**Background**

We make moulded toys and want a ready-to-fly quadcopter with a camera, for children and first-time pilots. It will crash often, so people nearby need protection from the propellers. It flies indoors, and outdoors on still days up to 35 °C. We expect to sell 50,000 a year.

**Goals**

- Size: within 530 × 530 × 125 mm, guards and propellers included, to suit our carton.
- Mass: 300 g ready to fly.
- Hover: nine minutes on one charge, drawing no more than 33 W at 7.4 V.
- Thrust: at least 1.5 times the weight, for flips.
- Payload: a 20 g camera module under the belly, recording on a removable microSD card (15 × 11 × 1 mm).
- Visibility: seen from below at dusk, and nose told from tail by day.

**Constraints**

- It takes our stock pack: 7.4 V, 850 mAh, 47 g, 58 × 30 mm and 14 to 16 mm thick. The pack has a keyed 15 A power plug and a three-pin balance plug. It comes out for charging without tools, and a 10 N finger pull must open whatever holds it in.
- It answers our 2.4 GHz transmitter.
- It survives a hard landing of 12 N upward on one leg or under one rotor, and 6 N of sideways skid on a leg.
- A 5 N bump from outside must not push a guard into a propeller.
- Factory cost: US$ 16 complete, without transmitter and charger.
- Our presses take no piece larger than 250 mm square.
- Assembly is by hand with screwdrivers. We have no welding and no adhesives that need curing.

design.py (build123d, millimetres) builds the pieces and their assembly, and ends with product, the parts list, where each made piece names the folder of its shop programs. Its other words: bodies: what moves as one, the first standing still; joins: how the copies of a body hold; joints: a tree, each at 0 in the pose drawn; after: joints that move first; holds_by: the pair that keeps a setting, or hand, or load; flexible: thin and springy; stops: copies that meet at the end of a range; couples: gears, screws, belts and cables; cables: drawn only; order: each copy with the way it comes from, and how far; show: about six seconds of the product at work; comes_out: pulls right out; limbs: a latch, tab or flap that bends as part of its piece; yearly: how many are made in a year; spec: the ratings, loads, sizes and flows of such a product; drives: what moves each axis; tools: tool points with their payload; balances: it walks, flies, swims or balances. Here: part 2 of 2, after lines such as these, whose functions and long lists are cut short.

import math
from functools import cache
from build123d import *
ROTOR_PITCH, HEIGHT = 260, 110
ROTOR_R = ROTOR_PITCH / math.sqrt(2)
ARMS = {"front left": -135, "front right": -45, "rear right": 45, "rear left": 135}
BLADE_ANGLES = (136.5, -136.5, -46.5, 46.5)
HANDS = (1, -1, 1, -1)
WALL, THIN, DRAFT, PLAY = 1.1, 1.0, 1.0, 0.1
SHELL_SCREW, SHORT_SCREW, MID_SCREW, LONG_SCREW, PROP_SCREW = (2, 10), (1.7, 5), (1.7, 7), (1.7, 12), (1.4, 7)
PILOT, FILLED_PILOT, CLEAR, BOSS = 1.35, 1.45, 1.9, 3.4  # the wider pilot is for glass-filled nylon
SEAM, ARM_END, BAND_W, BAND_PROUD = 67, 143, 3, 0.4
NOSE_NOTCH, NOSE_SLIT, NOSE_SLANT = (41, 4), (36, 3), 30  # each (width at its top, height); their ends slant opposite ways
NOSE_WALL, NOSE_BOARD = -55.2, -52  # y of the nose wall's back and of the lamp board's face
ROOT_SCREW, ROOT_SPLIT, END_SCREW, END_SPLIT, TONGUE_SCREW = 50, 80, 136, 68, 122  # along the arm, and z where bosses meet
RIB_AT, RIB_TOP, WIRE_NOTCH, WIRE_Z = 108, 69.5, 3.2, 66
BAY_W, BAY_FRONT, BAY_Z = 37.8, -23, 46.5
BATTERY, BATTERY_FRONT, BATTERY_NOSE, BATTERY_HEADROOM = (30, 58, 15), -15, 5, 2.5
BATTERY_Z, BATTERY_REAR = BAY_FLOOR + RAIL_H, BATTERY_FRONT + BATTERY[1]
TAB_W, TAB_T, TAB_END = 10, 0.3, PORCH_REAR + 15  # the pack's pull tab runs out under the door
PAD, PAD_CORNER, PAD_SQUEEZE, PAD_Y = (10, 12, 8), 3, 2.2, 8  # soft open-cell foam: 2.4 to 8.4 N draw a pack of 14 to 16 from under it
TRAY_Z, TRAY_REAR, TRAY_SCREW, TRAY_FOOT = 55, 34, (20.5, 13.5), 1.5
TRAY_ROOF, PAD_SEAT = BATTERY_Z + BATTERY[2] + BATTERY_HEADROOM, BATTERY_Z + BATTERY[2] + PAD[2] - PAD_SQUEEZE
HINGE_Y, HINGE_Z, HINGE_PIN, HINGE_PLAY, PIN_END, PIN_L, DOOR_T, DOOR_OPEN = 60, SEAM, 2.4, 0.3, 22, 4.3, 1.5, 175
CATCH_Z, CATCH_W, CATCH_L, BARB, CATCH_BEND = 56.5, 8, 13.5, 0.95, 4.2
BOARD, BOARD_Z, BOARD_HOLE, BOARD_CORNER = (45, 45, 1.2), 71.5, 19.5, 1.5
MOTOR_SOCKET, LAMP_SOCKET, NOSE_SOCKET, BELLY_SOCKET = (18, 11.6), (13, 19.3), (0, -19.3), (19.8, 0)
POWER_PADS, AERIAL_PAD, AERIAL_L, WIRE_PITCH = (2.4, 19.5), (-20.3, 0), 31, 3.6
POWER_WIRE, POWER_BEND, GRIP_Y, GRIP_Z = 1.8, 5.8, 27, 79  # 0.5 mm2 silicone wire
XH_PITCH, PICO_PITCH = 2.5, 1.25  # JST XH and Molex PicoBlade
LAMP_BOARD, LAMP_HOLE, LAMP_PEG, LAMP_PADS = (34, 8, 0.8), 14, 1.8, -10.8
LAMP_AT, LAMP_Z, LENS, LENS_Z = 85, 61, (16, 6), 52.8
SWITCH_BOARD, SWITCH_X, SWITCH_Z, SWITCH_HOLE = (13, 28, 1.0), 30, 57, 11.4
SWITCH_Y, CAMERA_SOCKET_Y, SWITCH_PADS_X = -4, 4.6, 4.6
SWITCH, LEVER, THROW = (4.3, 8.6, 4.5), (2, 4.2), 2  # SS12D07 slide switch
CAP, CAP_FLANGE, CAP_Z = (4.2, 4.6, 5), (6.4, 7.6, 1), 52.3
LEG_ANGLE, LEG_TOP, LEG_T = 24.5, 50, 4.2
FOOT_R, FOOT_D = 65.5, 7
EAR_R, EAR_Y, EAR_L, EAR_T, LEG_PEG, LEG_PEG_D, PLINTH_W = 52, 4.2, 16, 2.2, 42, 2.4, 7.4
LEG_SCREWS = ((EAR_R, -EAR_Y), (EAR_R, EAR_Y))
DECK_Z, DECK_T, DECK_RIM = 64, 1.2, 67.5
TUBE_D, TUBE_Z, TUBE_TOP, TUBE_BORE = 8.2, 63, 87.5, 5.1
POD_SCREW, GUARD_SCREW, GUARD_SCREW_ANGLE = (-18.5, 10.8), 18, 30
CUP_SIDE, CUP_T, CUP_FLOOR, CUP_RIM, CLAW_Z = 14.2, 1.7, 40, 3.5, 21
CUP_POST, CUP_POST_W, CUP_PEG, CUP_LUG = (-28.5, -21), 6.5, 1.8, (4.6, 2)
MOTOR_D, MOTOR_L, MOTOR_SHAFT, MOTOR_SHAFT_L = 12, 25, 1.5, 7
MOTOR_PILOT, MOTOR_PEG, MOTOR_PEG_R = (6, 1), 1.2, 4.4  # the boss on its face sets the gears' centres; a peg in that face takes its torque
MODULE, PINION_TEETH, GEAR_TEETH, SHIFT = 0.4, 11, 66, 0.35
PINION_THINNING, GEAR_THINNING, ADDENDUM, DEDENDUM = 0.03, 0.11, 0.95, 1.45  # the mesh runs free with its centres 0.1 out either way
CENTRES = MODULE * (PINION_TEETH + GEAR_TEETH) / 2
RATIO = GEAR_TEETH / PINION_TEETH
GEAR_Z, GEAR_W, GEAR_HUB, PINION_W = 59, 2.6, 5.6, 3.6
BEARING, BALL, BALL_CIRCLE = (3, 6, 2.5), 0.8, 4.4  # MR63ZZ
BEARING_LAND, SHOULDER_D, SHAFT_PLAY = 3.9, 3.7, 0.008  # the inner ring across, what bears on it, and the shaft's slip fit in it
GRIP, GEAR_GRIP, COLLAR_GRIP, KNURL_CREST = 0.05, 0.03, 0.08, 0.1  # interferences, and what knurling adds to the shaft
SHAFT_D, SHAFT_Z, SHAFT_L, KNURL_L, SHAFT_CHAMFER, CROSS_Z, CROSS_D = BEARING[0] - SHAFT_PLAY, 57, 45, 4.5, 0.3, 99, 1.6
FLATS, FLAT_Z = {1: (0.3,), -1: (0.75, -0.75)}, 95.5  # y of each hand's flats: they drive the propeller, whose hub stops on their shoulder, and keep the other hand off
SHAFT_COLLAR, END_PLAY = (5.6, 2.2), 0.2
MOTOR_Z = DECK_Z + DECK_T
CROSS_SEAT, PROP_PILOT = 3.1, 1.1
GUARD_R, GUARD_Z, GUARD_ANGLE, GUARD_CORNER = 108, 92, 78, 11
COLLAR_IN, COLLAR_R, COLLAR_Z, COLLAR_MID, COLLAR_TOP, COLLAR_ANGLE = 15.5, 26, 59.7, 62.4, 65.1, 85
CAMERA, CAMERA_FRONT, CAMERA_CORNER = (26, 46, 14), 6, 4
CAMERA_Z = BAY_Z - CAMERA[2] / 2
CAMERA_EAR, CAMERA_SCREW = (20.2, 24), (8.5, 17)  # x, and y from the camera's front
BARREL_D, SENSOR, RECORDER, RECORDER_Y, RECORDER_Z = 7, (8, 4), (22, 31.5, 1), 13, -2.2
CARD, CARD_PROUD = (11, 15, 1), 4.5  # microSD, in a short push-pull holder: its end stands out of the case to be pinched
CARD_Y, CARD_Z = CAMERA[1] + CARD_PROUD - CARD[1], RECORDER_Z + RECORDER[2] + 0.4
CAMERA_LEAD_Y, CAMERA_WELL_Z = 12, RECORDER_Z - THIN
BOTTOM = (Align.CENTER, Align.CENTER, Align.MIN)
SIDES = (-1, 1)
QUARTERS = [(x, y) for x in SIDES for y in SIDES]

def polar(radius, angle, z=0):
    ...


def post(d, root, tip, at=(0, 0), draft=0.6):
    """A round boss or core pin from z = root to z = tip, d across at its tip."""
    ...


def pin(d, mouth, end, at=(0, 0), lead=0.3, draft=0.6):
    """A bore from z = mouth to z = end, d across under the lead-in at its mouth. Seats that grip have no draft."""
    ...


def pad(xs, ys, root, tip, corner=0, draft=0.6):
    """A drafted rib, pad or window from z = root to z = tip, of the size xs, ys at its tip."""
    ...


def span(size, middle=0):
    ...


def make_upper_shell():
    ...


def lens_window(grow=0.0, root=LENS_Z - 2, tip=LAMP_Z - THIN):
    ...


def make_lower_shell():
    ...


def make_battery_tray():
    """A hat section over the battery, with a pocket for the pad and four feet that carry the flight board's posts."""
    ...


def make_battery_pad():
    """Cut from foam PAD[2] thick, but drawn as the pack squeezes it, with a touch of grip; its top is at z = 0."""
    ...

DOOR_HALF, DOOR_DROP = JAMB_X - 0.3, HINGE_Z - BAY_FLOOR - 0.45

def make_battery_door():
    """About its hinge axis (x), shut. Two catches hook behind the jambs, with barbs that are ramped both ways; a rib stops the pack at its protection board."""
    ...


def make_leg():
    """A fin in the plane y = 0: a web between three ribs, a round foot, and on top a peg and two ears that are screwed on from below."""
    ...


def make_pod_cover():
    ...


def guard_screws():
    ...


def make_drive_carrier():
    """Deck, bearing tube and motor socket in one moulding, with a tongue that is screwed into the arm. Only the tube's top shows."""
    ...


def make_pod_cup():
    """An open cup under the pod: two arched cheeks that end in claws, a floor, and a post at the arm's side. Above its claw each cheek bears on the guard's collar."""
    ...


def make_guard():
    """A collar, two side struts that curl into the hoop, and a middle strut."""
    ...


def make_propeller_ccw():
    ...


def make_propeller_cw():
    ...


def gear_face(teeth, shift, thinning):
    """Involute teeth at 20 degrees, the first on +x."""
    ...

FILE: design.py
def make_main_gear():
    """Its hub's cone bears on the lower bearing's inner ring only, and is bored to pass the knurl."""
    rim, web, nose = MODULE * GEAR_TEETH / 2 - 1.9, 1.0, TUBE_Z - GEAR_Z
    cone = (GEAR_HUB - SHOULDER_D) / 2
    with BuildPart() as gear:
        extrude(gear_face(GEAR_TEETH, -SHIFT, GEAR_THINNING), GEAR_W, dir=(0, 0, 1))
        add([post(2 * rim, 0, (GEAR_W - web) / 2, draft=2), post(2 * rim, GEAR_W, (GEAR_W + web) / 2, draft=2)], mode=Mode.SUBTRACT)
        add([post(GEAR_HUB, GEAR_W / 2, SHAFT_Z - GEAR_Z), post(GEAR_HUB, GEAR_W / 2, nose - cone), post(SHOULDER_D, nose - cone, nose, draft=45)])
        on_web = [edge for edge in gear.edges().filter_by(GeomType.CIRCLE) if abs(abs(edge.arc_center.Z - GEAR_W / 2) - web / 2) < 0.01]
        fillet(on_web, 0.3)
        with BuildSketch():
            with PolarLocations((rim + GEAR_HUB / 2) / 2, 6):
                Circle(2.6)
        extrude(amount=GEAR_W, mode=Mode.SUBTRACT)
        add([post(SHAFT_D + KNURL_CREST, nose, nose - 1, draft=0), pin(SHAFT_D - GEAR_GRIP, nose - 1, SHAFT_Z - GEAR_Z, lead=(KNURL_CREST + GEAR_GRIP) / 2, draft=0)], mode=Mode.SUBTRACT)
    return gear.part


def make_pinion():
    with BuildPart() as pinion:
        extrude(gear_face(PINION_TEETH, SHIFT, PINION_THINNING), PINION_W, dir=(0, 0, 1))
        add(pin(MOTOR_SHAFT - GRIP, PINION_W, 0, lead=0.2, draft=0), mode=Mode.SUBTRACT)
    return pinion.part


def rotor_shaft(hand):
    """Knurled at z = 0 for the gear; flatted for its hand of propeller, and cross-drilled."""
    with BuildPart() as shaft:
        Cylinder(SHAFT_D / 2, SHAFT_L, align=BOTTOM)
        chamfer(shaft.edges().filter_by(GeomType.CIRCLE), SHAFT_CHAMFER)
        with BuildSketch(Plane.XZ):
            with Locations((0, CROSS_Z - SHAFT_Z)):
                Circle(CROSS_D / 2)
        extrude(amount=SHAFT_D, both=True, mode=Mode.SUBTRACT)
        with Locations(*[(0, y + math.copysign(SHAFT_D / 2, y), FLAT_Z - SHAFT_Z) for y in FLATS[hand]]):
            Box(SHAFT_D, SHAFT_D, SHAFT_L, align=BOTTOM, mode=Mode.SUBTRACT)
    return shaft.part


def make_rotor_shaft_ccw():
    return rotor_shaft(1)


def make_rotor_shaft_cw():
    return rotor_shaft(-1)


def make_shaft_collar():
    """A push fit on the shaft. It sets the end play and keeps the shaft in while the propeller is off; its cone bears on the upper inner ring only."""
    d, height = SHAFT_COLLAR
    cone = (d - SHOULDER_D) / 2
    with BuildPart() as collar:
        add([post(d, height, cone, draft=0), post(SHOULDER_D, cone, 0, draft=45)])
        add(pin(SHAFT_D - COLLAR_GRIP, 0, height, lead=0.1, draft=0), mode=Mode.SUBTRACT)
    return collar.part


# ---------------------------------------------------------------- lenses, switch cap, camera case

def make_arm_lens():
    with BuildPart() as lens:
        add([lens_window(0.9, LAMP_Z - THIN, LAMP_Z), lens_window(-0.2, LAMP_Z - THIN, LENS_Z)])
        fillet(lens.edges().group_by(Axis.Z)[0], 1.2)
        add(lens_window(-0.2 - 0.9, LAMP_Z, LENS_Z + THIN), mode=Mode.SUBTRACT)
    return lens.part


def make_nose_lens():
    """Its bar fills the slit in the nose."""
    with BuildPart() as lens:
        add(pad(span(NOSE_SLIT[0] + 3), (-NOSE_NOTCH[1] + PLAY, 0), 0, -THIN, 0.3))
        with BuildSketch() as bar:
            with Locations((0, -0.05)):
                Trapezoid(NOSE_SLIT[0] - 0.5, NOSE_SLIT[1] - 0.25, 90 - NOSE_SLANT, align=(Align.CENTER, Align.MIN), rotation=180)
            fillet(bar.vertices(), 0.3)
        extrude(amount=THIN)
    return lens.part


def make_switch_cap():
    """Its flange lies behind the belly's panel, so it cannot come off."""
    with BuildPart() as cap:
        add([pad(span(CAP[0]), span(CAP[1]), 0, -CAP[2], 0.6), pad(span(CAP_FLANGE[0]), span(CAP_FLANGE[1]), 0, -CAP_FLANGE[2], 0.6)])
        add([pad(span(CAP[0] - 0.6), span(0.9, side * 1.2), -CAP[2], -CAP[2] - 0.5, draft=10) for side in SIDES])
        add(pad(span(LEVER[0] - GRIP), span(LEVER[0] - GRIP), 0, SWITCH_Z - SWITCH[2] - LEVER[1] - CAP_Z, draft=0), mode=Mode.SUBTRACT)
    return cap.part


def camera_body(side, inset=0.0):
    with BuildPart() as body:
        add(pad(span(CAMERA[0] - 2 * inset), (inset, CAMERA[1] - inset), 0, side * (CAMERA[2] / 2 - inset), CAMERA_CORNER - inset, draft=DRAFT))
        fillet(body.edges().group_by(Axis.Z)[0 if side < 0 else -1], 2 - inset)
    return body.solid()


def camera_notches(side):
    """For the lens barrel, the card and, in the lower half, the lead."""
    barrel = Solid.make_cylinder(BARREL_D / 2 + PLAY, 6, Plane.XZ.offset(-5))
    card = pad(span(CARD[0] + 0.6), span(4, CAMERA[1]), -side, CARD_Z + CARD[2] / 2 + side * (CARD[2] / 2 + 0.2), draft=5)
    return [barrel, card] + [pad(span(4, CAMERA[0] / 2), span(2.6, CAMERA_LEAD_Y), 1, -1.2, draft=5)] * (side < 0)


def camera_half(side):
    """A tray with a cradle that clamps the lens module."""
    roof = side * (CAMERA[2] / 2 - THIN)
    sensor_y = (4.4, 4.6 + SENSOR[1])
    with BuildPart() as half:
        add(camera_body(side))
        add(camera_body(side, THIN), mode=Mode.SUBTRACT)
        add(pad(span(SENSOR[0] + 2.5), (sensor_y[0] - 1.2, sensor_y[1] + 1.2), roof, side * 1.2))
        add(pad(span(SENSOR[0] + 0.1), sensor_y, 0, side * (SENSOR[0] / 2 + 0.05)), mode=Mode.SUBTRACT)
        add([pad((hand * THIN / 2, hand * SENSOR[0] / 2), span(SENSOR[1], sum(sensor_y) / 2), 0, roof) for hand in SIDES], mode=Mode.SUBTRACT)
        add(camera_notches(side), mode=Mode.SUBTRACT)
    return half.solid()


def camera_screws():
    return [(side * CAMERA_SCREW[0], CAMERA_SCREW[1]) for side in SIDES]


def make_camera_top():
    with BuildPart() as top:
        add(camera_half(1))
        for at in camera_screws():
            add(post(BOSS, CAMERA[2] / 2 - THIN / 2, RECORDER_Z + RECORDER[2], at))
            add(pin(PILOT, RECORDER_Z + RECORDER[2], CAMERA[2] / 2 - 1.5, at), mode=Mode.SUBTRACT)
        for side in SIDES:  # ears
            at = (side * CAMERA_EAR[0], CAMERA_EAR[1])
            add([pad((side * (CAMERA[0] / 2 - 0.5), side * (CAMERA_EAR[0] + 2.5)), span(6, at[1]), 0, 1.3, 0.5), post(BOSS + 0.4, 1.3, CAMERA[2] / 2, at),
                 pad((side * (CAMERA[0] / 2 - 0.6), side * (CAMERA_EAR[0] - 1.3)), span(THIN, at[1]), 1.3, 4.8)])
            add(post(CLEAR, CAMERA[2] / 2, -1, at), mode=Mode.SUBTRACT)
    return top.part


def make_camera_bottom():
    floor = THIN - CAMERA[2] / 2
    with BuildPart() as bottom:
        add(camera_half(-1))
        add([post(BOSS + 2, floor - THIN / 2, RECORDER_Z, at) for at in camera_screws()])
        add(pad(span(RECORDER[0] - 4), span(1.2, RECORDER_Y + RECORDER[1] - 3), floor, RECORDER_Z))
        add([post(BOSS + 0.1, floor - 2, CAMERA_WELL_Z, at) for at in camera_screws()] + [post(CLEAR, floor, 0, at, 0) for at in camera_screws()], mode=Mode.SUBTRACT)
    return bottom.part


# ---------------------------------------------------------------- bare circuit boards

def pin_row(at, count, pitch, angle=0):
    """Centres of a row of pins about at, from pin 1."""
    return [tuple(Vector(*at) + polar((k - (count - 1) / 2) * pitch, angle))[:2] for k in range(count)]


# Sockets on the flight board: (middle of the pin row, angle), in the order of ARMS
CORNERS = [(round(math.sqrt(2) * math.cos(math.radians(a))), round(math.sqrt(2) * math.sin(math.radians(a)))) for a in ARMS.values()]
MOTOR_SOCKETS = [((x * MOTOR_SOCKET[0], y * MOTOR_SOCKET[1]), 90 * y) for x, y in CORNERS]
LAMP_SOCKETS = [((x * LAMP_SOCKET[0], y * LAMP_SOCKET[1]), 0) for x, y in CORNERS] + [(NOSE_SOCKET, 0)]
XH_DRILL, PICO_DRILL, WIRE_DRILL, POWER_DRILL = 1.0, 0.5, 0.6, 1.6
SWITCH_PITCH, SWITCH_DRILL, SWITCH_LUG, SWITCH_LUG_DRILL = 2, 0.8, 4.1, 1.5


def bare_board(size, holes):
    with BuildPart() as board:
        with BuildSketch():
            RectangleRounded(size[0], size[1], BOARD_CORNER)
            for d, places in holes:
                with Locations(*places):
                    Circle(d / 2, mode=Mode.SUBTRACT)
        extrude(amount=size[2])
    return board.part


def make_flight_board():
    return bare_board(BOARD, [(CLEAR, [(x * BOARD_HOLE, y * BOARD_HOLE) for x, y in QUARTERS]), (POWER_DRILL, pin_row((0, POWER_PADS[1]), 2, 2 * POWER_PADS[0])), (WIRE_DRILL, [AERIAL_PAD]),
                              *[(XH_DRILL, pin_row(at, 2, XH_PITCH, angle)) for at, angle in MOTOR_SOCKETS],
                              *[(PICO_DRILL, pin_row(at, 2, PICO_PITCH)) for at, _ in LAMP_SOCKETS], (PICO_DRILL, pin_row(BELLY_SOCKET, 5, PICO_PITCH, 90))])


def make_lamp_board():
    return bare_board(LAMP_BOARD, [(CLEAR, pin_row((0, 0), 2, 2 * LAMP_HOLE)), (WIRE_DRILL, pin_row((LAMP_PADS, 0), 2, WIRE_PITCH, 90))])


def make_switch_board():
    return bare_board(SWITCH_BOARD, [(CLEAR, pin_row((0, 0), 2, 2 * SWITCH_HOLE, 90)), (WIRE_DRILL, pin_row((-SWITCH_PADS_X, 0), 5, WIRE_PITCH, 90)),
                                     (SWITCH_DRILL, pin_row((0, SWITCH_Y), 3, SWITCH_PITCH, 90)), (SWITCH_LUG_DRILL, pin_row((0, SWITCH_Y), 2, 2 * SWITCH_LUG, 90)),
                                     (PICO_DRILL, pin_row((0, CAMERA_SOCKET_Y), 3, PICO_PITCH, 90))])



def turned(*corners):
    with BuildPart() as part:
        with BuildSketch(Plane.XZ):
            Polygon(*corners, align=None)
        revolve()
    return part.part


def make_screw(d, length):
    with BuildPart() as screw:
        add(turned((0, -length), (0.1 * d, -length), (d / 2, 0.8 * d - length), (d / 2, 0), (0.95 * d, 0), (0.95 * d, 0.48 * d), (0.65 * d, 0.83 * d), (0, 0.83 * d)))
        with BuildSketch(Plane.XY.offset(0.4 * d)):
            Rectangle(d, 0.25 * d)
            Rectangle(0.25 * d, d)
        extrude(amount=d, mode=Mode.SUBTRACT)
    return screw.part


def make_bearing_ring(inner, outer, ball, mode):
    """The row of balls is drawn as one with the outer ring and its shields, and runs in the inner ring's groove."""
    with BuildPart() as ring:
        add(turned((inner / 2, 0), (outer / 2, 0), (outer / 2, BEARING[2]), (inner / 2, BEARING[2])))
        chamfer([edge for edge in ring.edges().filter_by(GeomType.CIRCLE) if round(2 * edge.radius, 2) in BEARING[:2]], 0.1)
        with Locations((0, 0, BEARING[2] / 2)):
            Torus(BALL_CIRCLE / 2, ball / 2, mode=mode)
    return ring.part


MOTOR_TAB = (-2.5, 1.5, 2)  # x, y and height of the solder tabs


def make_motor():
    """Steel can with its fixed central magnet, pilot boss, two locating holes and solder tabs; the face is at z = 0."""
    r, bore, pilot = MOTOR_D / 2, MOTOR_SHAFT / 2 + 0.02, MOTOR_PILOT[0] / 2
    with BuildPart() as motor:
        add(turned((bore, -MOTOR_PILOT[1]), (pilot, -MOTOR_PILOT[1]), (pilot, 0), (r - 0.3, 0), (r, 0.3), (r, MOTOR_L), (0, MOTOR_L), (0, 7), (4, 7), (4, MOTOR_L - 2), (r - 0.6, MOTOR_L - 2), (r - 0.6, 2), (bore, 2)))
        with Locations(*[(MOTOR_TAB[0], side * MOTOR_TAB[1], MOTOR_L) for side in SIDES]):
            Box(0.3, 1.4, MOTOR_TAB[2], align=BOTTOM)
        with PolarLocations(MOTOR_PEG_R, 2, 45):
            Cylinder(MOTOR_PEG / 2 + PLAY, 1.5, align=BOTTOM, mode=Mode.SUBTRACT)
    return motor.part


def make_motor_rotor():
    """Shaft, commutator and tubular coil."""
    r = MOTOR_SHAFT / 2
    return turned((0, -MOTOR_SHAFT_L), (r, -MOTOR_SHAFT_L), (r, 2.05), (1.5, 2.05), (1.5, 5), (5.1, 5), (5.1, MOTOR_L - 3), (4.3, MOTOR_L - 3), (4.3, 6), (r, 6), (r, 6.95), (0, 6.95))


# Plug families: (pitch, width beyond the end pins, depth, offset of the body from the pins, socket height, mated height, wall, pin)
XH = (XH_PITCH, 4.9, 5.75, -0.525, 7, 9.8, 0.8, 0.64)
PICO = (PICO_PITCH, 3, 3.2, 0.45, 4.2, 5.7, 0.45, 0.32)
PLUG_GRIP = 0.03


def plug_body(family, count, grow=PLUG_GRIP):
    pitch, ends, depth, offset, height, mated, wall, _ = family
    with BuildPart() as plug:
        with BuildSketch(Plane.XY.offset(2 * wall)):
            with Locations((0, offset)):
                Rectangle((count - 1) * pitch + ends - 2 * wall + grow, depth - 2 * wall + grow)
            with Locations((0, offset + (depth - wall) / 2)):  # key
                Rectangle(pitch * 0.6, wall)
        extrude(amount=mated - 2 * wall)
    return plug.part


def make_socket(family, count):
    pitch, ends, depth, offset, height, _, _, pin_d = family
    with BuildPart() as socket:
        with Locations((0, offset)):
            Box((count - 1) * pitch + ends, depth, height, align=BOTTOM)
        add(plug_body(family, count, 0), mode=Mode.SUBTRACT)
        add([post(pin_d, 0, -2.3, at, 0) for at in pin_row((0, 0), count, pitch)])
    return socket.part


def make_switch():
    with BuildPart() as switch:
        Box(*SWITCH, align=BOTTOM)
        add(pad(span(LEVER[0] + PLAY), span(LEVER[0] + THROW), SWITCH[2], 2.4, draft=0), mode=Mode.SUBTRACT)
        add(pad(span(3.1), span(4 + THROW), SWITCH[2] - 0.5, 2.4, draft=0), mode=Mode.SUBTRACT)
        add([post(0.6, 0, -2.5, at, 0) for at in pin_row((0, 0), 3, SWITCH_PITCH, 90) + pin_row((0, 0), 2, 2 * (SWITCH_LUG - 0.15), 90)])
    return switch.part


def make_switch_lever():
    with BuildPart() as lever:
        add([pad(span(3), span(4), 2.45, SWITCH[2] - 0.55, draft=0), pad(span(LEVER[0]), span(LEVER[0]), 3, SWITCH[2] + LEVER[1], draft=0)])
    return lever.part


def make_battery():
    with BuildPart() as battery:
        Box(*BATTERY, align=BOTTOM)
        fillet(battery.edges().group_by(Axis.Y)[0].filter_by(Axis.X), BATTERY_NOSE)  # its round nose runs in under the foam pad
        fillet(battery.edges().filter_by(Axis.Y), 2)
    return battery.part


def make_pull_tab():
    """A strip of film under the pack's sleeve, from the pack's nose to its free end; its top is at z = 0."""
    with BuildPart() as tab:
        with BuildSketch():
            RectangleRounded(TAB_W, TAB_END - BATTERY_FRONT - BATTERY_NOSE, 3, align=(Align.CENTER, Align.MAX))
        extrude(amount=-TAB_T)
    return tab.part


POWER_PLUG, POWER_PITCH, POWER_AT, POWER_TILT = (10, 10.2, 5.2), 5, (1, BATTERY_REAR + 5.8, 57.4), 40  # XT30, tucked in aslant behind the pack
POWER_WAY = Vector(-1, 0, 0).rotate(Axis.Y, -POWER_TILT)
BALANCE_PLUG, BALANCE_AT = (7.5, 9.8, 4.1), (-10, BATTERY_REAR + 13, 60.5)  # JST XH, three pins


def power_plug_nose(grow):
    with BuildPart() as nose:
        with BuildSketch(Plane.YZ) as face:
            with Locations((0, POWER_PLUG[2] / 2)):
                Rectangle(POWER_PLUG[1] - 1.6 + grow, POWER_PLUG[2] - 1.6 + grow)
            chamfer(face.vertices().group_by(Axis.X)[-1], 1)
        extrude(amount=5)
    return nose.part


def make_battery_plug():
    with BuildPart() as plug:
        Box(*POWER_PLUG, align=(Align.MAX, Align.CENTER, Align.MIN))
        add(power_plug_nose(PLUG_GRIP))
    return plug.part


def make_power_plug():
    with BuildPart() as plug:
        Box(*POWER_PLUG, align=(Align.MIN, Align.CENTER, Align.MIN))
        add(power_plug_nose(0), mode=Mode.SUBTRACT)
    return plug.part


def make_balance_plug():
    with BuildPart() as plug:
        Box(*BALANCE_PLUG, align=BOTTOM)
        with Locations(*[(-BALANCE_PLUG[0] / 2, y, BALANCE_PLUG[2] / 2) for _, y in pin_row((0, 0), 3, XH_PITCH, 90)]):
            Box(6, 1, 1, mode=Mode.SUBTRACT)
    return plug.part


def make_lens_module():
    with BuildPart() as module:
        with BuildSketch(Plane.XZ.offset(-4.5)):
            Rectangle(SENSOR[0], SENSOR[0])
        extrude(amount=-SENSOR[1])
        with BuildSketch(Plane.XZ.offset(-4.5)):
            Circle(BARREL_D / 2)
        extrude(amount=6.5)
        with BuildSketch(Plane.XZ.offset(2)):
            Circle(2.4)
        extrude(amount=-0.8, taper=45, mode=Mode.SUBTRACT)
    return module.part


def make_recorder():
    top, rear = RECORDER_Z + RECORDER[2], RECORDER_Y + RECORDER[1]
    with BuildPart() as board:
        add(pad(span(RECORDER[0]), (RECORDER_Y, rear), RECORDER_Z, top, 2, draft=0))
        add([pad(span(14), (CARD_Y - 1, rear), top, top + 1.8, draft=0), pad(span(9), span(9, RECORDER_Y + 9.5), top, top + 1, draft=0), pad(span(9), span(2.5, RECORDER_Y + 2), top, top + 1.2, draft=0)])
        add([pad(span(CARD[0]), (CARD_Y, rear + 1), CARD_Z, CARD_Z + CARD[2] - PLUG_GRIP, draft=0), *[post(CLEAR, RECORDER_Z, top, at, 0) for at in camera_screws()]], mode=Mode.SUBTRACT)
    return board.part


def make_aerial():
    """A quarter wave of wire; its stripped end is soldered through the flight board."""
    rise, bend = 3, 4
    with BuildPart() as aerial:
        with BuildLine(Plane.XZ) as way:
            FilletPolyline((0, 0), (0, rise + bend), (rise + bend * (math.pi / 2 - 1) - AERIAL_L, rise + bend), radius=bend)
        with BuildSketch():
            Circle(0.4)
        sweep(path=way.line)
        add(post(WIRE_DRILL - 0.1, 0, -BOARD[2] - 0.8, draft=0))
    return aerial.part


def make_card():
    with BuildPart() as card:
        Box(*CARD, align=(Align.CENTER, Align.MIN, Align.MIN))
    return card.part


# ---------------------------------------------------------------- places

FLIP = Rot(180, 0, 0)
ARM_PLACES = [Rot(0, 0, angle) for angle in ARMS.values()]
PODS = [arm * Pos(ROTOR_R, 0, 0) for arm in ARM_PLACES]
MOTORS = [pod * Pos(-CENTRES, 0, MOTOR_Z) for pod in PODS]
ROTORS = [Pos(pod.position) * Rot(0, 0, angle) for pod, angle in zip(PODS, BLADE_ANGLES)]
LEGS = [Rot(0, 0, base + side * LEG_ANGLE) for base in (0, 180) for side in SIDES]
BOARD_TOP = BOARD_Z + BOARD[2]
MOTOR_PLUGS = [Pos(*at, BOARD_TOP) * Rot(0, 0, angle) for at, angle in MOTOR_SOCKETS]
LAMP_PLUGS = [Pos(*at, BOARD_TOP) for at, _ in LAMP_SOCKETS]
BELLY_PLUG = Pos(*BELLY_SOCKET, BOARD_TOP) * Rot(0, 0, 90)
LAMPS = [arm * Pos(LAMP_AT, 0, LAMP_Z + LAMP_BOARD[2]) * FLIP for arm in ARM_PLACES]
NOSE_LAMP = Pos(0, NOSE_BOARD + 0.9, SEAM - 2 + LAMP_BOARD[1] / 2) * Rot(90, 0, 0)
BELLY_BOARD = Pos(SWITCH_X, 0, SWITCH_Z + SWITCH_BOARD[2]) * Rot(0, 180, 0)
SWITCH_PLACE = BELLY_BOARD * Pos(0, SWITCH_Y, SWITCH_BOARD[2])
CAP_PLACE = Pos(SWITCH_X, SWITCH_Y - THROW / 2, CAP_Z)
CAMERA_PLUG = BELLY_BOARD * Pos(0, CAMERA_SOCKET_Y, SWITCH_BOARD[2]) * Rot(0, 0, 90)
CAMERA_PLACE = Pos(0, CAMERA_FRONT, CAMERA_Z)
POWER_PLACE = Pos(*POWER_AT) * Rot(0, -POWER_TILT, 0) * Rot(0, 0, 180) * Pos(0, 0, -POWER_PLUG[2] / 2)
BALANCE_PLACE = Pos(*BALANCE_AT) * Rot(0, 0, 90) * Rot(0, -90, 0)
BEARINGS = [pod * Pos(0, 0, z) for pod in PODS for z in (TUBE_Z, TUBE_TOP - BEARING[2])]

if __name__ == "__main__":
    shell_screw, short_screw, mid_screw, long_screw, prop_screw = (make_screw(*size) for size in (SHELL_SCREW, SHORT_SCREW, MID_SCREW, LONG_SCREW, PROP_SCREW))
    carrier, cover, cup, guard, leg = make_drive_carrier(), make_pod_cover(), make_pod_cup(), make_guard(), make_leg()
    motor, motor_rotor, pinion, gear = make_motor(), make_motor_rotor(), make_pinion(), make_main_gear()
    shaft_ccw, shaft_cw = make_rotor_shaft_ccw(), make_rotor_shaft_cw()
    inner_ring, outer_ring = make_bearing_ring(BEARING[0], BEARING_LAND, BALL + 0.02, Mode.SUBTRACT), make_bearing_ring(BEARING_LAND + 0.1, BEARING[1], BALL, Mode.ADD)
    collar, lens, lamp_board = make_shaft_collar(), make_arm_lens(), make_lamp_board()
    motor_socket, motor_plug, lamp_socket, lamp_plug = make_socket(XH, 2), plug_body(XH, 2), make_socket(PICO, 2), plug_body(PICO, 2)
    assembly = Compound(children=[
        Pos() * make_lower_shell(),  # Lower shell-1
        Pos() * make_upper_shell(),  # Upper shell-1
        *[place * leg for place in LEGS],  # Leg
        *[pod * carrier for pod in PODS],  # Drive carrier
        *[pod * cover for pod in PODS],  # Pod cover
        *[pod * cup for pod in PODS],  # Pod cup
        *[pod * guard for pod in PODS],  # Guard
        ROTORS[0] * make_propeller_ccw(),  # Red propeller CCW-1
        ROTORS[1] * make_propeller_cw(),  # Red propeller CW-1
        ROTORS[2] * make_propeller_ccw(),  # Black propeller CCW-1
        ROTORS[3] * make_propeller_cw(),  # Black propeller CW-1
        *[rotor * Pos(0, 0, SHAFT_Z) * shaft_ccw for rotor in ROTORS[::2]],  # Rotor shaft CCW
        *[rotor * Pos(0, 0, SHAFT_Z) * shaft_cw for rotor in ROTORS[1::2]],  # Rotor shaft CW
        *[pod * Pos(0, 0, TUBE_TOP + END_PLAY) * collar for pod in PODS],  # Shaft collar
        *[pod * Pos(0, 0, GEAR_Z) * Rot(0, 0, 180 / GEAR_TEETH) * gear for pod in PODS],  # Main gear
        *[place * Pos(0, 0, -MOTOR_SHAFT_L + 0.3) * pinion for place in MOTORS],  # Pinion
        *[place * motor for place in MOTORS],  # Motor
        *[place * motor_rotor for place in MOTORS],  # Motor rotor
        *[place * outer_ring for place in BEARINGS],  # Bearing outer ring
        *[place * inner_ring for place in BEARINGS],  # Bearing inner ring
        *[arm * lens for arm in ARM_PLACES],  # Arm lens
        Pos(0, NOSE_WALL + 0.05, SEAM + NOSE_NOTCH[1] - PLAY) * Rot(90, 0, 0) * make_nose_lens(),  # Nose lens-1
        *[place * lamp_board for place in (*LAMPS, NOSE_LAMP)],  # Lamp board
        Pos() * make_battery_tray(),  # Battery tray-1
        Pos(0, PAD_Y, PAD_SEAT) * make_battery_pad(),  # Battery pad-1
        Pos(0, HINGE_Y, HINGE_Z) * make_battery_door(),  # Battery door-1
        Pos(0, BATTERY_FRONT + BATTERY[1] / 2, BATTERY_Z) * make_battery(),  # Battery-1
        Pos(0, TAB_END, BATTERY_Z) * make_pull_tab(),  # Pull tab-1
        POWER_PLACE * make_battery_plug(),  # Battery plug-1
        BALANCE_PLACE * make_balance_plug(),  # Balance plug-1
        POWER_PLACE * make_power_plug(),  # Power plug-1
        Pos(0, 0, BOARD_Z) * make_flight_board(),  # Flight board-1
        Pos(*AERIAL_PAD, BOARD_TOP) * make_aerial(),  # Aerial-1
        *[place * motor_socket for place in MOTOR_PLUGS],  # Motor socket
        *[place * motor_plug for place in MOTOR_PLUGS],  # Motor plug
        *[place * lamp_socket for place in LAMP_PLUGS],  # Lamp socket
        *[place * lamp_plug for place in LAMP_PLUGS],  # Lamp plug
        BELLY_PLUG * make_socket(PICO, 5),  # Belly socket-1
        BELLY_PLUG * plug_body(PICO, 5),  # Belly plug-1
        BELLY_BOARD * make_switch_board(),  # Switch board-1
        SWITCH_PLACE * make_switch(),  # Switch-1
        SWITCH_PLACE * Pos(0, -THROW / 2, 0) * make_switch_lever(),  # Switch lever-1
        CAP_PLACE * make_switch_cap(),  # Switch cap-1
        CAMERA_PLUG * make_socket(PICO, 3),  # Camera socket-1
        CAMERA_PLUG * plug_body(PICO, 3),  # Camera plug-1
        CAMERA_PLACE * make_camera_top(),  # Camera top-1
        CAMERA_PLACE * make_camera_bottom(),  # Camera bottom-1
        CAMERA_PLACE * make_lens_module(),  # Lens module-1
        CAMERA_PLACE * make_recorder(),  # Recorder board-1
        CAMERA_PLACE * Pos(0, CARD_Y, CARD_Z) * make_card(),  # Memory card-1
        *[arm * Pos(along, 0, z) * FLIP * shell_screw for arm in ARM_PLACES for along, z in ((ROOT_SCREW, ROOT_SPLIT - 1.5), (END_SCREW, DECK_Z - 1.2))],  # Shell screw
        *[place * Pos(*at, LEG_TOP - EAR_T) * FLIP * mid_screw for place in LEGS for at in LEG_SCREWS],  # Leg screw
        *[arm * Pos(LAMP_AT + LAMP_HOLE, 0, LAMP_Z + LAMP_BOARD[2]) * short_screw for arm in ARM_PLACES],  # Lamp screw
        *[Pos(SWITCH_X, side * SWITCH_HOLE, SWITCH_Z + SWITCH_BOARD[2]) * short_screw for side in SIDES],  # Switch screw
        *[Pos(x * TRAY_SCREW[0], y * TRAY_SCREW[1], TRAY_Z + TRAY_FOOT) * short_screw for x, y in QUARTERS],  # Tray screw
        *[Pos(x * BOARD_HOLE, y * BOARD_HOLE, BOARD_TOP) * short_screw for x, y in QUARTERS],  # Board screw
        *[arm * Pos(TONGUE_SCREW, 0, MOTOR_Z) * short_screw for arm in ARM_PLACES],  # Carrier screw
        *[pod * Pos(*at, COLLAR_MID) * FLIP * mid_screw for pod in PODS for at in guard_screws()],  # Guard screw
        *[pod * Pos(POD_SCREW[0], side * POD_SCREW[1], DECK_Z - CUP_LUG[1]) * FLIP * long_screw for pod in PODS for side in SIDES],  # Pod screw
        *[CAMERA_PLACE * Pos(*at, CAMERA_WELL_Z) * FLIP * mid_screw for at in camera_screws()],  # Camera screw
        *[CAMERA_PLACE * Pos(side * CAMERA_EAR[0], CAMERA_EAR[1], 0) * FLIP * long_screw for side in SIDES],  # Mount screw
        *[rotor * Pos(0, CROSS_SEAT, CROSS_Z) * Rot(-90, 0, 0) * prop_screw for rotor in ROTORS],  # Propeller screw
    ])


# ---------------------------------------------------------------- wiring

def spot(place, x=0, y=0, z=0):
    return (place * Pos(x, y, z)).position


def wire(d, colour, stations, bodies=("frame", "frame")):
    """stations: a point and a direction each. The first two are on the first body."""
    through = [[bodies[k > 1], [round(v, 2) for v in p], [round(v, 3) for v in way.normalized()]] for k, (p, way) in enumerate(stations)]
    return {"d": d, "finish": f"{colour} plastic", "through": through}


def lead(d, colour, points, start, end, bodies=("frame", "frame")):
    """A wire through points, which leaves the first along start and meets the last along end."""
    points = [Vector(p) for p in points]
    ways = [Vector(start), *((b - a).normalized() + (c - b).normalized() for a, b, c in zip(points, points[1:], points[2:])), Vector(end)]
    return wire(d, colour, zip(points, ways), bodies)


def power_lead(colour, corners, bodies):
    """Straight runs between corners that are rounded to POWER_BEND."""
    corners = [Vector(p) for p in corners]
    stations = [(corners[0], corners[1] - corners[0])]
    for a, b, c in zip(corners, corners[1:], corners[2:]):
        come, go = (b - a).normalized(), (c - b).normalized()
        half = math.radians(come.get_angle(go)) / 2
        cut, sag = POWER_BEND * math.tan(half), POWER_BEND * (1 / math.cos(half) - 1)
        stations += [(b - come * cut, come), (b + (go - come).normalized() * sag, come + go), (b + go * cut, go)]
    inner = [station for station in stations[1:] if min((station[0] - end).length for end in (corners[0], corners[-1])) > 0.6]
    return wire(POWER_WIRE, colour, [stations[0], *inner, (corners[-1], corners[-1] - corners[-2])], bodies)


def in_arm(corner, along, across, z):
    """A point in the arm at that corner; across counts toward the x axis."""
    return Vector(corner[0] * (along + across) / math.sqrt(2), corner[1] * (along - across) / math.sqrt(2), z)


def wiring():
    up, down, wires = (0, 0, 1), (0, 0, -1), []
    motor_at, tab_z = ROTOR_R - CENTRES, MOTOR_Z + MOTOR_L + MOTOR_TAB[2] / 2
    for corner, hand, motor_plug, lamp, lamp_plug in zip(CORNERS, HANDS, MOTOR_PLUGS, LAMPS, LAMP_PLUGS):
        # Red or white comes from pin 1, VBAT. Neighbouring motors have it on opposite tabs, and so turn opposite ways.
        for side, colour in zip(SIDES, ("blue", "red") if hand > 0 else ("black", "white")):
            way = [(motor_at + MOTOR_TAB[0], side * MOTOR_TAB[1], tab_z), (motor_at - 7, side * 1.5, tab_z - 0.3), (motor_at - 12, side * 1.5, 85), (ARM_END + 5, side * 2.8, 76),
                   (END_SCREW, side * 3.6, 72.5), (TONGUE_SCREW, side * 2, 70), (RIB_AT, side * 0.7, WIRE_Z + 0.5), (LAMP_AT, side * 0.7, WIRE_Z + 1), (65, 3 + side * 0.7, 71),
                   (ROOT_SCREW, 5.5 + side * 0.7, 78), (38, 5 + side * 0.8, 86), (28.5, 4.8 + side * 0.9, 88.3)]
            wires.append(lead(1.1, colour, [*(in_arm(corner, *p) for p in way), spot(motor_plug, -side * XH_PITCH / 2, 0, XH[5])], in_arm(corner, -1, 0, 0), down))
        # Red runs from pad 1 of each lamp board, its plus, to pin 1 of its socket, VSW
        for side, colour in zip(SIDES, ("red", "black")):
            lane = side * corner[0] * corner[1]
            way = [(LAMP_AT - 15, lane * 1.6 - 0.5, 66), (60, lane * 0.5 - 3.8, 68), (ROOT_SCREW, lane * 0.5 - 5.3, 72), (36, -5, 81 + lane * 0.5), (26.5, side * corner[0] * 0.5 - 4.7, 82)]
            ends = spot(lamp, LAMP_PADS, side * WIRE_PITCH / 2), spot(lamp_plug, side * PICO_PITCH / 2, 0, PICO[5])
            wires.append(lead(0.7, colour, [ends[0], *(in_arm(corner, *p) for p in way), ends[1]], up, down))
    for side, colour in zip(SIDES, ("red", "black")):
        pad_at = spot(NOSE_LAMP, LAMP_PADS, side * WIRE_PITCH / 2)
        wires.append(lead(0.7, colour, [pad_at, pad_at + Vector(1, 9, 3), (side * 0.6 - 2, -30, 81), (side * 0.6, -23, 82), spot(LAMP_PLUGS[4], side * PICO_PITCH / 2, 0, PICO[5])], (0, 1, 0), down))
    for side, colour in zip(SIDES, ("black", "red")):
        high, low = (spot(POWER_PLACE, end * POWER_PLUG[0], -side * POWER_PITCH / 2, POWER_PLUG[2] / 2) for end in SIDES)
        # The aircraft's lead is looped under the roof: 115 mm lie free behind the grip, enough to follow the pack right out, passing over it in the doorway
        curl, x, out, back, far = low + POWER_WAY * 12.7, side * POWER_PADS[0], 49 + side, 35.3 - side, 27 + 2 * side
        loop = [(curl.X, out, GRIP_Z), (far, out, GRIP_Z), (far, back, GRIP_Z), (x, back, GRIP_Z), (x, POWER_PADS[1], GRIP_Z), (x, POWER_PADS[1], BOARD_TOP)]
        wires.append(power_lead(colour, [low, curl, *loop], ("power plug", "frame")))
        # The pack's own lead, 40 mm, lets the mated plugs be drawn clear of the door and parted with both hands
        curl, x, y, z = high - POWER_WAY * 16.2, -3.7 - 1.1 * side, BATTERY_REAR + 6.7 + 0.7 * side, BATTERY_Z + BATTERY[2] - 2.5
        wires.append(power_lead(colour, [high, curl, (x, y, curl.Z), (x, y, z), (x, BATTERY_REAR, z)], ("battery", "battery")))
    for k, colour in zip((-1, 0, 1), ("red", "blue", "black")):
        end = spot(BALANCE_PLACE, BALANCE_PLUG[0] / 2, k * XH_PITCH, BALANCE_PLUG[2] / 2)
        arch = [(end.X, BATTERY_REAR + y, z) for y, z in ((0, 61), (3, 64), (3, 72), (6.5, 75.5), (10, 72))]
        wires.append(wire(0.7, colour, zip(map(Vector, [*arch, end]), map(Vector, (BEHIND, up, up, BEHIND, down, down))), ("battery", "battery")))
    for k, colour in zip(range(-2, 3), ("red", "orange", "yellow", "blue", "black")):
        pad_at = spot(BELLY_BOARD, -SWITCH_PADS_X, k * WIRE_PITCH)
        wires.append(lead(0.7, colour, [pad_at, (pad_at.X - 1.5, k * 1.8, 77), (24.5, k * PICO_PITCH, 83), spot(BELLY_PLUG, k * PICO_PITCH, 0, PICO[5])], up, down))
    for k, colour in zip((-1, 0, 1), ("red", "yellow", "black")):
        plug, notch = spot(CAMERA_PLUG, k * PICO_PITCH, 0, PICO[5]), spot(CAMERA_PLACE, CAMERA[0] / 2, CAMERA_LEAD_Y + k * 0.8, -0.6)
        wires.append(lead(0.7, colour, [plug, plug + Vector(0, 1, -6), notch + Vector(11 + k * 0.6, -1.5, 0.3), notch + Vector(3, 0, 0), notch - Vector(1, 0, 0), spot(CAMERA_PLACE, 4.5, RECORDER_Y + 1.6 + k * 0.8, -0.6)], down, (-1, 0.4, 0)))
    wires.append(lead(0.3, "orange", [spot(CAMERA_PLACE, 0, 4.5 + SENSOR[1], 0), spot(CAMERA_PLACE, 0, RECORDER_Y + 0.75, -0.6)], (0, 1, 0), (0, 1, 0)))
    return wires


# ---------------------------------------------------------------- product

def copies(name, count, first=1):
    return [f"{name}-{k}" for k in range(first, first + count)]


def moulded(folder, material="ABS", finish="white plastic"):
    return {"folder": folder, "material": material, "finish": finish}


def bought(name, material, finish, grams):
    return {"bought": name, "material": material, "finish": finish, "grams": grams}


def tapping(size):
    return {"bought": "TAPPING {}x{}".format(*size), "finish": "nickel"}


def put(names, way=(0, 0, 1), travel=50):
    return {"put": [names] if isinstance(names, str) else list(names), "from": [round(v, 4) for v in way], "travel": travel}


def load(on, newtons, way, at):
    return {"on": on, "newtons": newtons, "way": [round(v, 4) for v in way], "at": at}


PROPELLERS = ("Red propeller CCW-1", "Red propeller CW-1", "Black propeller CCW-1", "Black propeller CW-1")
SHAFTS = ("Rotor shaft CCW-1", "Rotor shaft CW-1", "Rotor shaft CCW-2", "Rotor shaft CW-2")
PACK = ["Battery-1", "Pull tab-1", "Battery plug-1", "Balance plug-1"]
NUMBERED = list(enumerate(ARMS, 1))
BELOW, BEHIND = (0, 0, -1), (0, 1, 0)
MOTOR_NAME = "coreless brushed motor 1225, 7.4 V 20 W, 0.85 ohm, 33000 rpm at 4 mN m, knurled 1.5 mm shaft"
BEARING_NAME = "ball bearing MR63ZZ 3 x 6 x 2.5"
BATTERY_NAME = "LiPo battery pack 2S 7.4 V 850 mAh 25C with protection board, pull tab, keyed XT30 and balance plugs"
SWITCH_NAME = "slide switch SS12D07, 50 V 0.5 A"

def drive_steps(n):
    """The shaft slips through its bearings, and stands on an anvil while its collar is pushed on: no force passes through the balls."""
    rings = lambda k: [f"Bearing outer ring-{k}", f"Bearing inner ring-{k}"]
    return [{"group": f"shaft {n}", "steps": [{"put": [SHAFTS[n - 1]]}, put(f"Main gear-{n}", BELOW, 10)]},
            {"group": f"motor {n}", "steps": [{"put": [f"Motor-{n}", f"Motor rotor-{n}"]}, put(f"Pinion-{n}", BELOW, 10)]},
            {"group": f"drive {n}", "steps": [{"put": [f"Drive carrier-{n}"]}, put(rings(2 * n - 1), BELOW, 10), put(rings(2 * n), travel=10), put(f"@shaft {n}", BELOW),
                                              put(f"Shaft collar-{n}", travel=20), put(f"@motor {n}", travel=35)]},
            put(f"@drive {n}")]


product = {
    "name": "Toy quadcopter with camera",
    "yearly": 50000,
    "balances": True,
    "pieces": {
        "Lower shell": moulded("lower_shell"), "Upper shell": moulded("upper_shell"), "Leg": moulded("leg", "PP"),
        # The carrier bears the motor's heat (130 C; the can reaches about 75 in hover); unfilled PP would let a guard fold into its blades
        "Drive carrier": moulded("drive_carrier", "PA6-GF30"), "Pod cover": moulded("pod_cover"), "Pod cup": moulded("pod_cup"), "Guard": moulded("guard", "PP-GF30"),
        "Red propeller CCW": moulded("propeller_ccw", "PP", "#e0181c plastic"), "Red propeller CW": moulded("propeller_cw", "PP", "#e0181c plastic"),
        "Black propeller CCW": moulded("propeller_ccw", "PP", "#2c2c2e plastic"), "Black propeller CW": moulded("propeller_cw", "PP", "#2c2c2e plastic"),
        "Rotor shaft CCW": {"folder": "rotor_shaft_ccw", "material": "stainless steel 303", "finish": "stainless steel"},
        "Rotor shaft CW": {"folder": "rotor_shaft_cw", "material": "stainless steel 303", "finish": "stainless steel"},
        "Main gear": moulded("main_gear", "acetal (POM)"), "Pinion": moulded("pinion", "PA6"), "Shaft collar": moulded("shaft_collar", "acetal (POM)"),
        "Arm lens": moulded("arm_lens", "PS", "clear"), "Nose lens": moulded("nose_lens", "PS", "#55575a plastic"),
        "Battery tray": moulded("battery_tray"), "Battery door": moulded("battery_door"), "Switch cap": moulded("switch_cap", finish="black plastic"),
        "Battery pad": {"folder": "battery_pad", "material": "foam", "finish": "black foam"},
        "Camera top": moulded("camera_top"), "Camera bottom": moulded("camera_bottom"),
        "Flight board": {"folder": "flight_board", "material": "FR4", "finish": "red plastic"},
        "Lamp board": {"folder": "lamp_board", "material": "FR4", "finish": "green plastic"},
        "Switch board": {"folder": "switch_board", "material": "FR4", "finish": "green plastic"},
        "Motor": bought(MOTOR_NAME, "steel", "blackened steel", 9.5), "Motor rotor": bought(MOTOR_NAME, "copper", "steel", 2),
        "Bearing outer ring": bought(BEARING_NAME, "steel", "steel", 0.2), "Bearing inner ring": bought(BEARING_NAME, "steel", "steel", 0.08),
        "Battery": bought(BATTERY_NAME, "lithium polymer", "#2a56b8 plastic", 45), "Battery plug": bought(BATTERY_NAME, "PA6", "yellow plastic", 1),
        "Pull tab": {**bought(BATTERY_NAME, "PET", "white plastic", 0.3), "flexible": True},
        "Balance plug": bought(BATTERY_NAME, "PA6", "white plastic", 0.3), "Power plug": bought("keyed plug XT30, 15 A", "PA6", "yellow plastic", 0.9),
        "Motor socket": bought("socket JST B2B-XH-A, 2 pins, 3 A", "PA6", "white plastic", 0.25), "Motor plug": bought("plug JST XHP-2, 3 A", "PA6", "white plastic", 0.2),
        "Lamp socket": bought("socket Molex PicoBlade 53047-0210, 2 pins, 1 A", "PA6", "white plastic", 0.06), "Lamp plug": bought("plug Molex PicoBlade 51021-0200, 1 A", "PA6", "white plastic", 0.04),
        "Belly socket": bought("socket Molex PicoBlade 53047-0510, 5 pins, 1 A", "PA6", "white plastic", 0.12), "Belly plug": bought("plug Molex PicoBlade 51021-0500, 1 A", "PA6", "white plastic", 0.08),
        "Camera socket": bought("socket Molex PicoBlade 53047-0310, 3 pins, 1 A", "PA6", "white plastic", 0.08), "Camera plug": bought("plug Molex PicoBlade 51021-0300, 1 A", "PA6", "white plastic", 0.05),
        "Switch": bought(SWITCH_NAME, "steel", "steel", 0.4), "Switch lever": bought(SWITCH_NAME, "PA6", "black plastic", 0.05),
        "Lens module": bought("camera module 720p, 48 degree lens and sensor on a flex lead", "PC", "black plastic", 0.8),
        "Recorder board": bought("video recorder module with microSD slot, 3.3 V 0.5 W", "FR4", "green plastic", 2.6),
        "Aerial": bought("insulated wire aerial, 31 mm, 2.4 GHz", "copper", "white plastic", 0.05),
        "Memory card": bought("microSD card 2 GB", "PC", "black plastic", 0.25),
        "Shell screw": tapping(SHELL_SCREW), "Propeller screw": tapping(PROP_SCREW), "Pod screw": tapping(LONG_SCREW), "Mount screw": tapping(LONG_SCREW),
        **{f"{use} screw": tapping(SHORT_SCREW) for use in ("Lamp", "Switch", "Tray", "Board", "Carrier")},
        **{f"{use} screw": tapping(MID_SCREW) for use in ("Leg", "Guard", "Camera")},
    },
    "bodies": {
        "frame": ["Lower shell-1"],
        **{f"{arm} rotor": [PROPELLERS[n - 1], SHAFTS[n - 1], f"Main gear-{n}", f"Shaft collar-{n}", f"Propeller screw-{n}", *copies("Bearing inner ring", 2, 2 * n - 1)] for n, arm in NUMBERED},
        **{f"{arm} armature": [f"Motor rotor-{n}", f"Pinion-{n}"] for n, arm in NUMBERED},
        "door": ["Battery door-1"], "battery": PACK, "power plug": ["Power plug-1"], "slider": ["Switch lever-1", "Switch cap-1"], "card": ["Memory card-1"],
    },
    "joins": [
        # Gears sit on knurls, whose crests stand 0.1 over the shafts as drawn; motors and outer rings sit on crush ribs; inner rings are a slip fit, between gear and collar
        *[[f"{a}-{n}", b, "press"] for n, _ in NUMBERED for a, b in (("Main gear", SHAFTS[n - 1]), ("Shaft collar", SHAFTS[n - 1]), ("Pinion", f"Motor rotor-{n}"), ("Motor", f"Drive carrier-{n}"))],
        *[[f"Bearing outer ring-{k}", f"Drive carrier-{(k + 1) // 2}", "press"] for k in range(1, 9)],
        *[[socket, "Flight board-1", "solder"] for socket in (*copies("Motor socket", 4), *copies("Lamp socket", 5), "Belly socket-1", "Aerial-1")],
        # Plugs are held by their contact springs and come out by hand; pad and pull tab are self-adhesive; the cap is a push fit and captive
        *[[f"{use} plug-{k}", f"{use} socket-{k}", "press"] for use, count in (("Motor", 4), ("Lamp", 5), ("Belly", 1), ("Camera", 1)) for k in range(1, count + 1)],
        ["Switch-1", "Switch board-1", "solder"], ["Camera socket-1", "Switch board-1", "solder"], ["Switch cap-1", "Switch lever-1", "press"],
        ["Battery pad-1", "Battery tray-1", "glue"], ["Pull tab-1", "Battery-1", "glue"],
    ],
    "joints": [
        *[{"name": f"{arm} rotor", "type": "hinge", "on": "frame", "moves": f"{arm} rotor", "at": spot(pod, z=TUBE_TOP), "axis": [0, 0, 1]} for arm, pod in zip(ARMS, PODS)],
        *[{"name": f"{arm} motor", "type": "hinge", "on": "frame", "moves": f"{arm} armature", "at": spot(place), "axis": [0, 0, 1]} for arm, place in zip(ARMS, MOTORS)],
        {"name": "door", "type": "hinge", "on": "frame", "moves": "door", "at": [0, HINGE_Y, HINGE_Z], "axis": [1, 0, 0], "range": [0, DOOR_OPEN],
         "after": {"left catch": CATCH_BEND, "right catch": CATCH_BEND}, "holds_by": ["left catch", "Lower shell-1"]},  # both catches hold it, and their 45 degree ramps bend them as it is pulled
        {"name": "battery", "type": "slide", "on": "frame", "moves": "battery", "at": [0, 0, BATTERY_Z], "axis": [0, 1, 0], "range": [-0.3, 80], "comes_out": True,
         "after": {"door": DOOR_OPEN - 3}, "holds_by": ["Battery pad-1", "Battery-1"]},
        {"name": "unplug", "type": "slide", "on": "battery", "moves": "power plug", "at": POWER_AT, "axis": [round(v, 4) for v in POWER_WAY], "range": [0, 12], "comes_out": True,
         "after": {"door": DOOR_OPEN - 3, "battery": 35}, "holds_by": ["Battery plug-1", "Power plug-1"]},
        {"name": "card", "type": "slide", "on": "frame", "moves": "card", "at": spot(CAMERA_PLACE, 0, CARD_Y, CARD_Z), "axis": [0, 1, 0], "range": [0, CARD[1]], "comes_out": True,
         "holds_by": ["Recorder board-1", "Memory card-1"]},
        {"name": "power switch", "type": "slide", "on": "frame", "moves": "slider", "at": spot(SWITCH_PLACE), "axis": [0, 1, 0], "range": [0, THROW], "holds_by": ["Switch-1", "Switch lever-1"]},
    ],
    "limbs": [{"name": f"{name} catch", "of": "Battery door-1", "at": [side * (DOOR_HALF - 0.5), HINGE_Y - 1, CATCH_Z], "axis": [0, 0, -side], "range": [0, CATCH_BEND],
               "box": [[side * DOOR_HALF - 2, -CATCH_L - 2, CATCH_Z - HINGE_Z - CATCH_W], [side * DOOR_HALF + 2, -1, CATCH_Z - HINGE_Z + CATCH_W]]} for name, side in zip(("left", "right"), SIDES)],
    "stops": [{"joint": "door", "at": 0, "between": ["Battery door-1", "Lower shell-1"]}, {"joint": "door", "at": DOOR_OPEN, "between": ["Battery door-1", "Upper shell-1"]},
              {"joint": "battery", "at": -0.3, "between": ["Battery-1", "Battery tray-1"]}, {"joint": "unplug", "at": 0, "between": ["Power plug-1", "Battery plug-1"]},
              {"joint": "card", "at": 0, "between": ["Memory card-1", "Recorder board-1"]},
              *[{"joint": "power switch", "at": end, "between": ["Switch lever-1", "Switch-1"]} for end in (0, THROW)]],
    "couples": [{"follows": f"{arm} motor", "drive": f"{arm} rotor", "ratio": -RATIO, "between": [f"Pinion-{n}", f"Main gear-{n}"]} for n, arm in NUMBERED],
    # 2.6 mN m steady and 4 at peak from the motor, through 6 : 1 at 90 %. A propeller takes 12.3 mN m in hover at 4210 rpm, and 21 at 5500 rpm, where it lifts 1.45 N.
    "drives": [{"joint": f"{arm} rotor", "by": [f"Motor-{n}", f"Motor rotor-{n}"], "rated": 0.014, "peak": 0.0216, "speed": 33000, "brake": False} for n, arm in NUMBERED],
    "tools": [{"on": "Lower shell-1", "at": [0, CAMERA_FRONT + CAMERA_EAR[1], BAY_Z], "payload_kg": 0.02}],
    # Rails
    #   VBAT  7.4 V from the protected pack (21 A at 25C), through the XT30 plug, two 0.5 mm2 wires and fuse F1 (15 A); 4.7 A in hover, 11 A at full thrust, 12 A at the limits
    #   VSW   7.4 V, 0.3 A: VBAT through resettable fuse F2 (0.75 A) and the slide switch, by the five-wire belly lead; it feeds the regulator and the lamps
    #   +3V3  0.2 A from U4: controller U1, gyro and accelerometer U2, receiver U3, camera
    # Loads and inputs
    #   motors 1 to 4, 2.7 A at full thrust: low-side MOSFETs Q1 to Q4 (25 V, on at 3 V) with diodes, sockets J1 to J4 (3 A), a 1.1 mm pair along each arm
    #   motor currents: 12 milliohm shunts R15 to R18, each filtered into an analogue input of U1. A starting or blocked motor would take 9.9 A from a full pack:
    #     U1 cuts its duty back to 3 A within 2 ms, and stops all four once one has stood at that limit on under half duty for 0.2 s (1.5 J, 2 K in its coil)
    #   five lamp boards, 15 mA each: MOSFET Q5, sockets J5 to J9, a 0.7 mm pair to each
    #   camera, 0.15 A: +3V3, ground and trigger by the belly lead (J10), the switch board's socket and the camera's own three-wire lead
    #   aerial: 31 mm of wire on TP5. There are no brakes, encoders or stop button: with the switch off, pull-downs hold all four MOSFETs off.
    "cables": wiring(),
    # Suppliers press the drives together and solder the leads to boards and motors beforehand. The power plug hangs out of the doorway on its lead, is mated there and goes in behind the pack
    "order": [
        {"put": ["Lower shell-1"]},
        put(copies("Arm lens", 4)), put(copies("Lamp board", 5)), put(copies("Lamp screw", 4)), put("Nose lens-1"),
        {"group": "tray", "steps": [{"put": ["Battery tray-1"]}, put("Battery pad-1", BELOW, 15)]},
        put("@tray"), put(copies("Tray screw", 4)),
        {"group": "switch board", "steps": [{"put": ["Switch board-1"]}, put(["Switch-1", "Switch lever-1"], BELOW, 15), put(["Camera socket-1", "Switch cap-1"], BELOW, 15)]},
        put("@switch board"), put(copies("Switch screw", 2)),
        {"group": "flight board", "steps": [{"put": ["Flight board-1"]}, put([*copies("Motor socket", 4), *copies("Lamp socket", 5), "Belly socket-1", "Aerial-1"], travel=15)]},
        put("@flight board"), put(copies("Board screw", 4)),
        *[step for n, _ in NUMBERED for step in drive_steps(n)], put(copies("Carrier screw", 4)),
        put([*copies("Motor plug", 4), *copies("Lamp plug", 5), "Belly plug-1"], travel=20),
        {"group": "battery", "steps": [{"put": PACK}, put("Power plug-1", POWER_WAY, 20)]},
        put("@battery", BEHIND, 80), put("Battery door-1"),
        put("Upper shell-1"), put(copies("Shell screw", 8), BELOW),
        put(copies("Pod cover", 4)), put(copies("Guard", 4), BELOW), put(copies("Guard screw", 8), BELOW), put(copies("Pod cup", 4), BELOW), put(copies("Pod screw", 8), BELOW, 60),
        put(copies("Leg", 4), BELOW, 10), put(copies("Leg screw", 8), BELOW, 55),
        put(PROPELLERS, travel=25), *[put(f"Propeller screw-{n}", polar(1, angle + 90), 12) for n, angle in enumerate(BLADE_ANGLES, 1)],
        {"group": "camera", "steps": [{"put": ["Camera bottom-1"]}, put(["Lens module-1", "Recorder board-1"], travel=15), put("Camera top-1", travel=15),
                                      put(copies("Camera screw", 2), BELOW, 15), put("Memory card-1", BEHIND, 20)]},
        put("@camera", BELOW, 25), put(copies("Mount screw", 2), BELOW, 25), put("Camera plug-1", BELOW, 20),
    ],
    "show": [{"move": {"power switch": THROW}, "seconds": 0.5}, {"light": True, "seconds": 0.5},
             {"move": {f"{arm} rotor": 360 * hand for arm, hand in zip(ARMS, HANDS)}, "seconds": 1.5, "steady": True},
             {"move": {f"{arm} rotor": 2880 * hand for arm, hand in zip(ARMS, HANDS)}, "seconds": 3.5, "steady": True}],
    "spec": {"size": [480, 480, HEIGHT], "grams": 300,
             "volts": 7.4, "watts": 33, "run_hours": 0.15,
             # Full thrust of a rotor; a landing at 3.6 g on one leg, with its skid, or on one pod; a bump on a guard; a plug pushed home; a finger on the door
             "loads": [load(PROPELLERS[0], 1.5, (0, 0, 1), spot(PODS[0], z=HEIGHT)), load("Leg-1", 12, (0, 0, 1), spot(LEGS[0], FOOT_R)),
                       load("Leg-2", 6, polar(1, LEG_ANGLE + 90), spot(LEGS[1], FOOT_R)), load("Pod cup-1", 12, (0, 0, 1), spot(PODS[0], 9.3, CUP_SIDE, CLAW_Z)),
                       load("Guard-1", 5, -PODS[0].position.normalized(), spot(PODS[0], GUARD_R, 0, GUARD_Z)), load("Lamp socket-5", 20, BELOW, spot(LAMP_PLUGS[4])),
                       {"joint": "door", "newtons": 10}]},
}
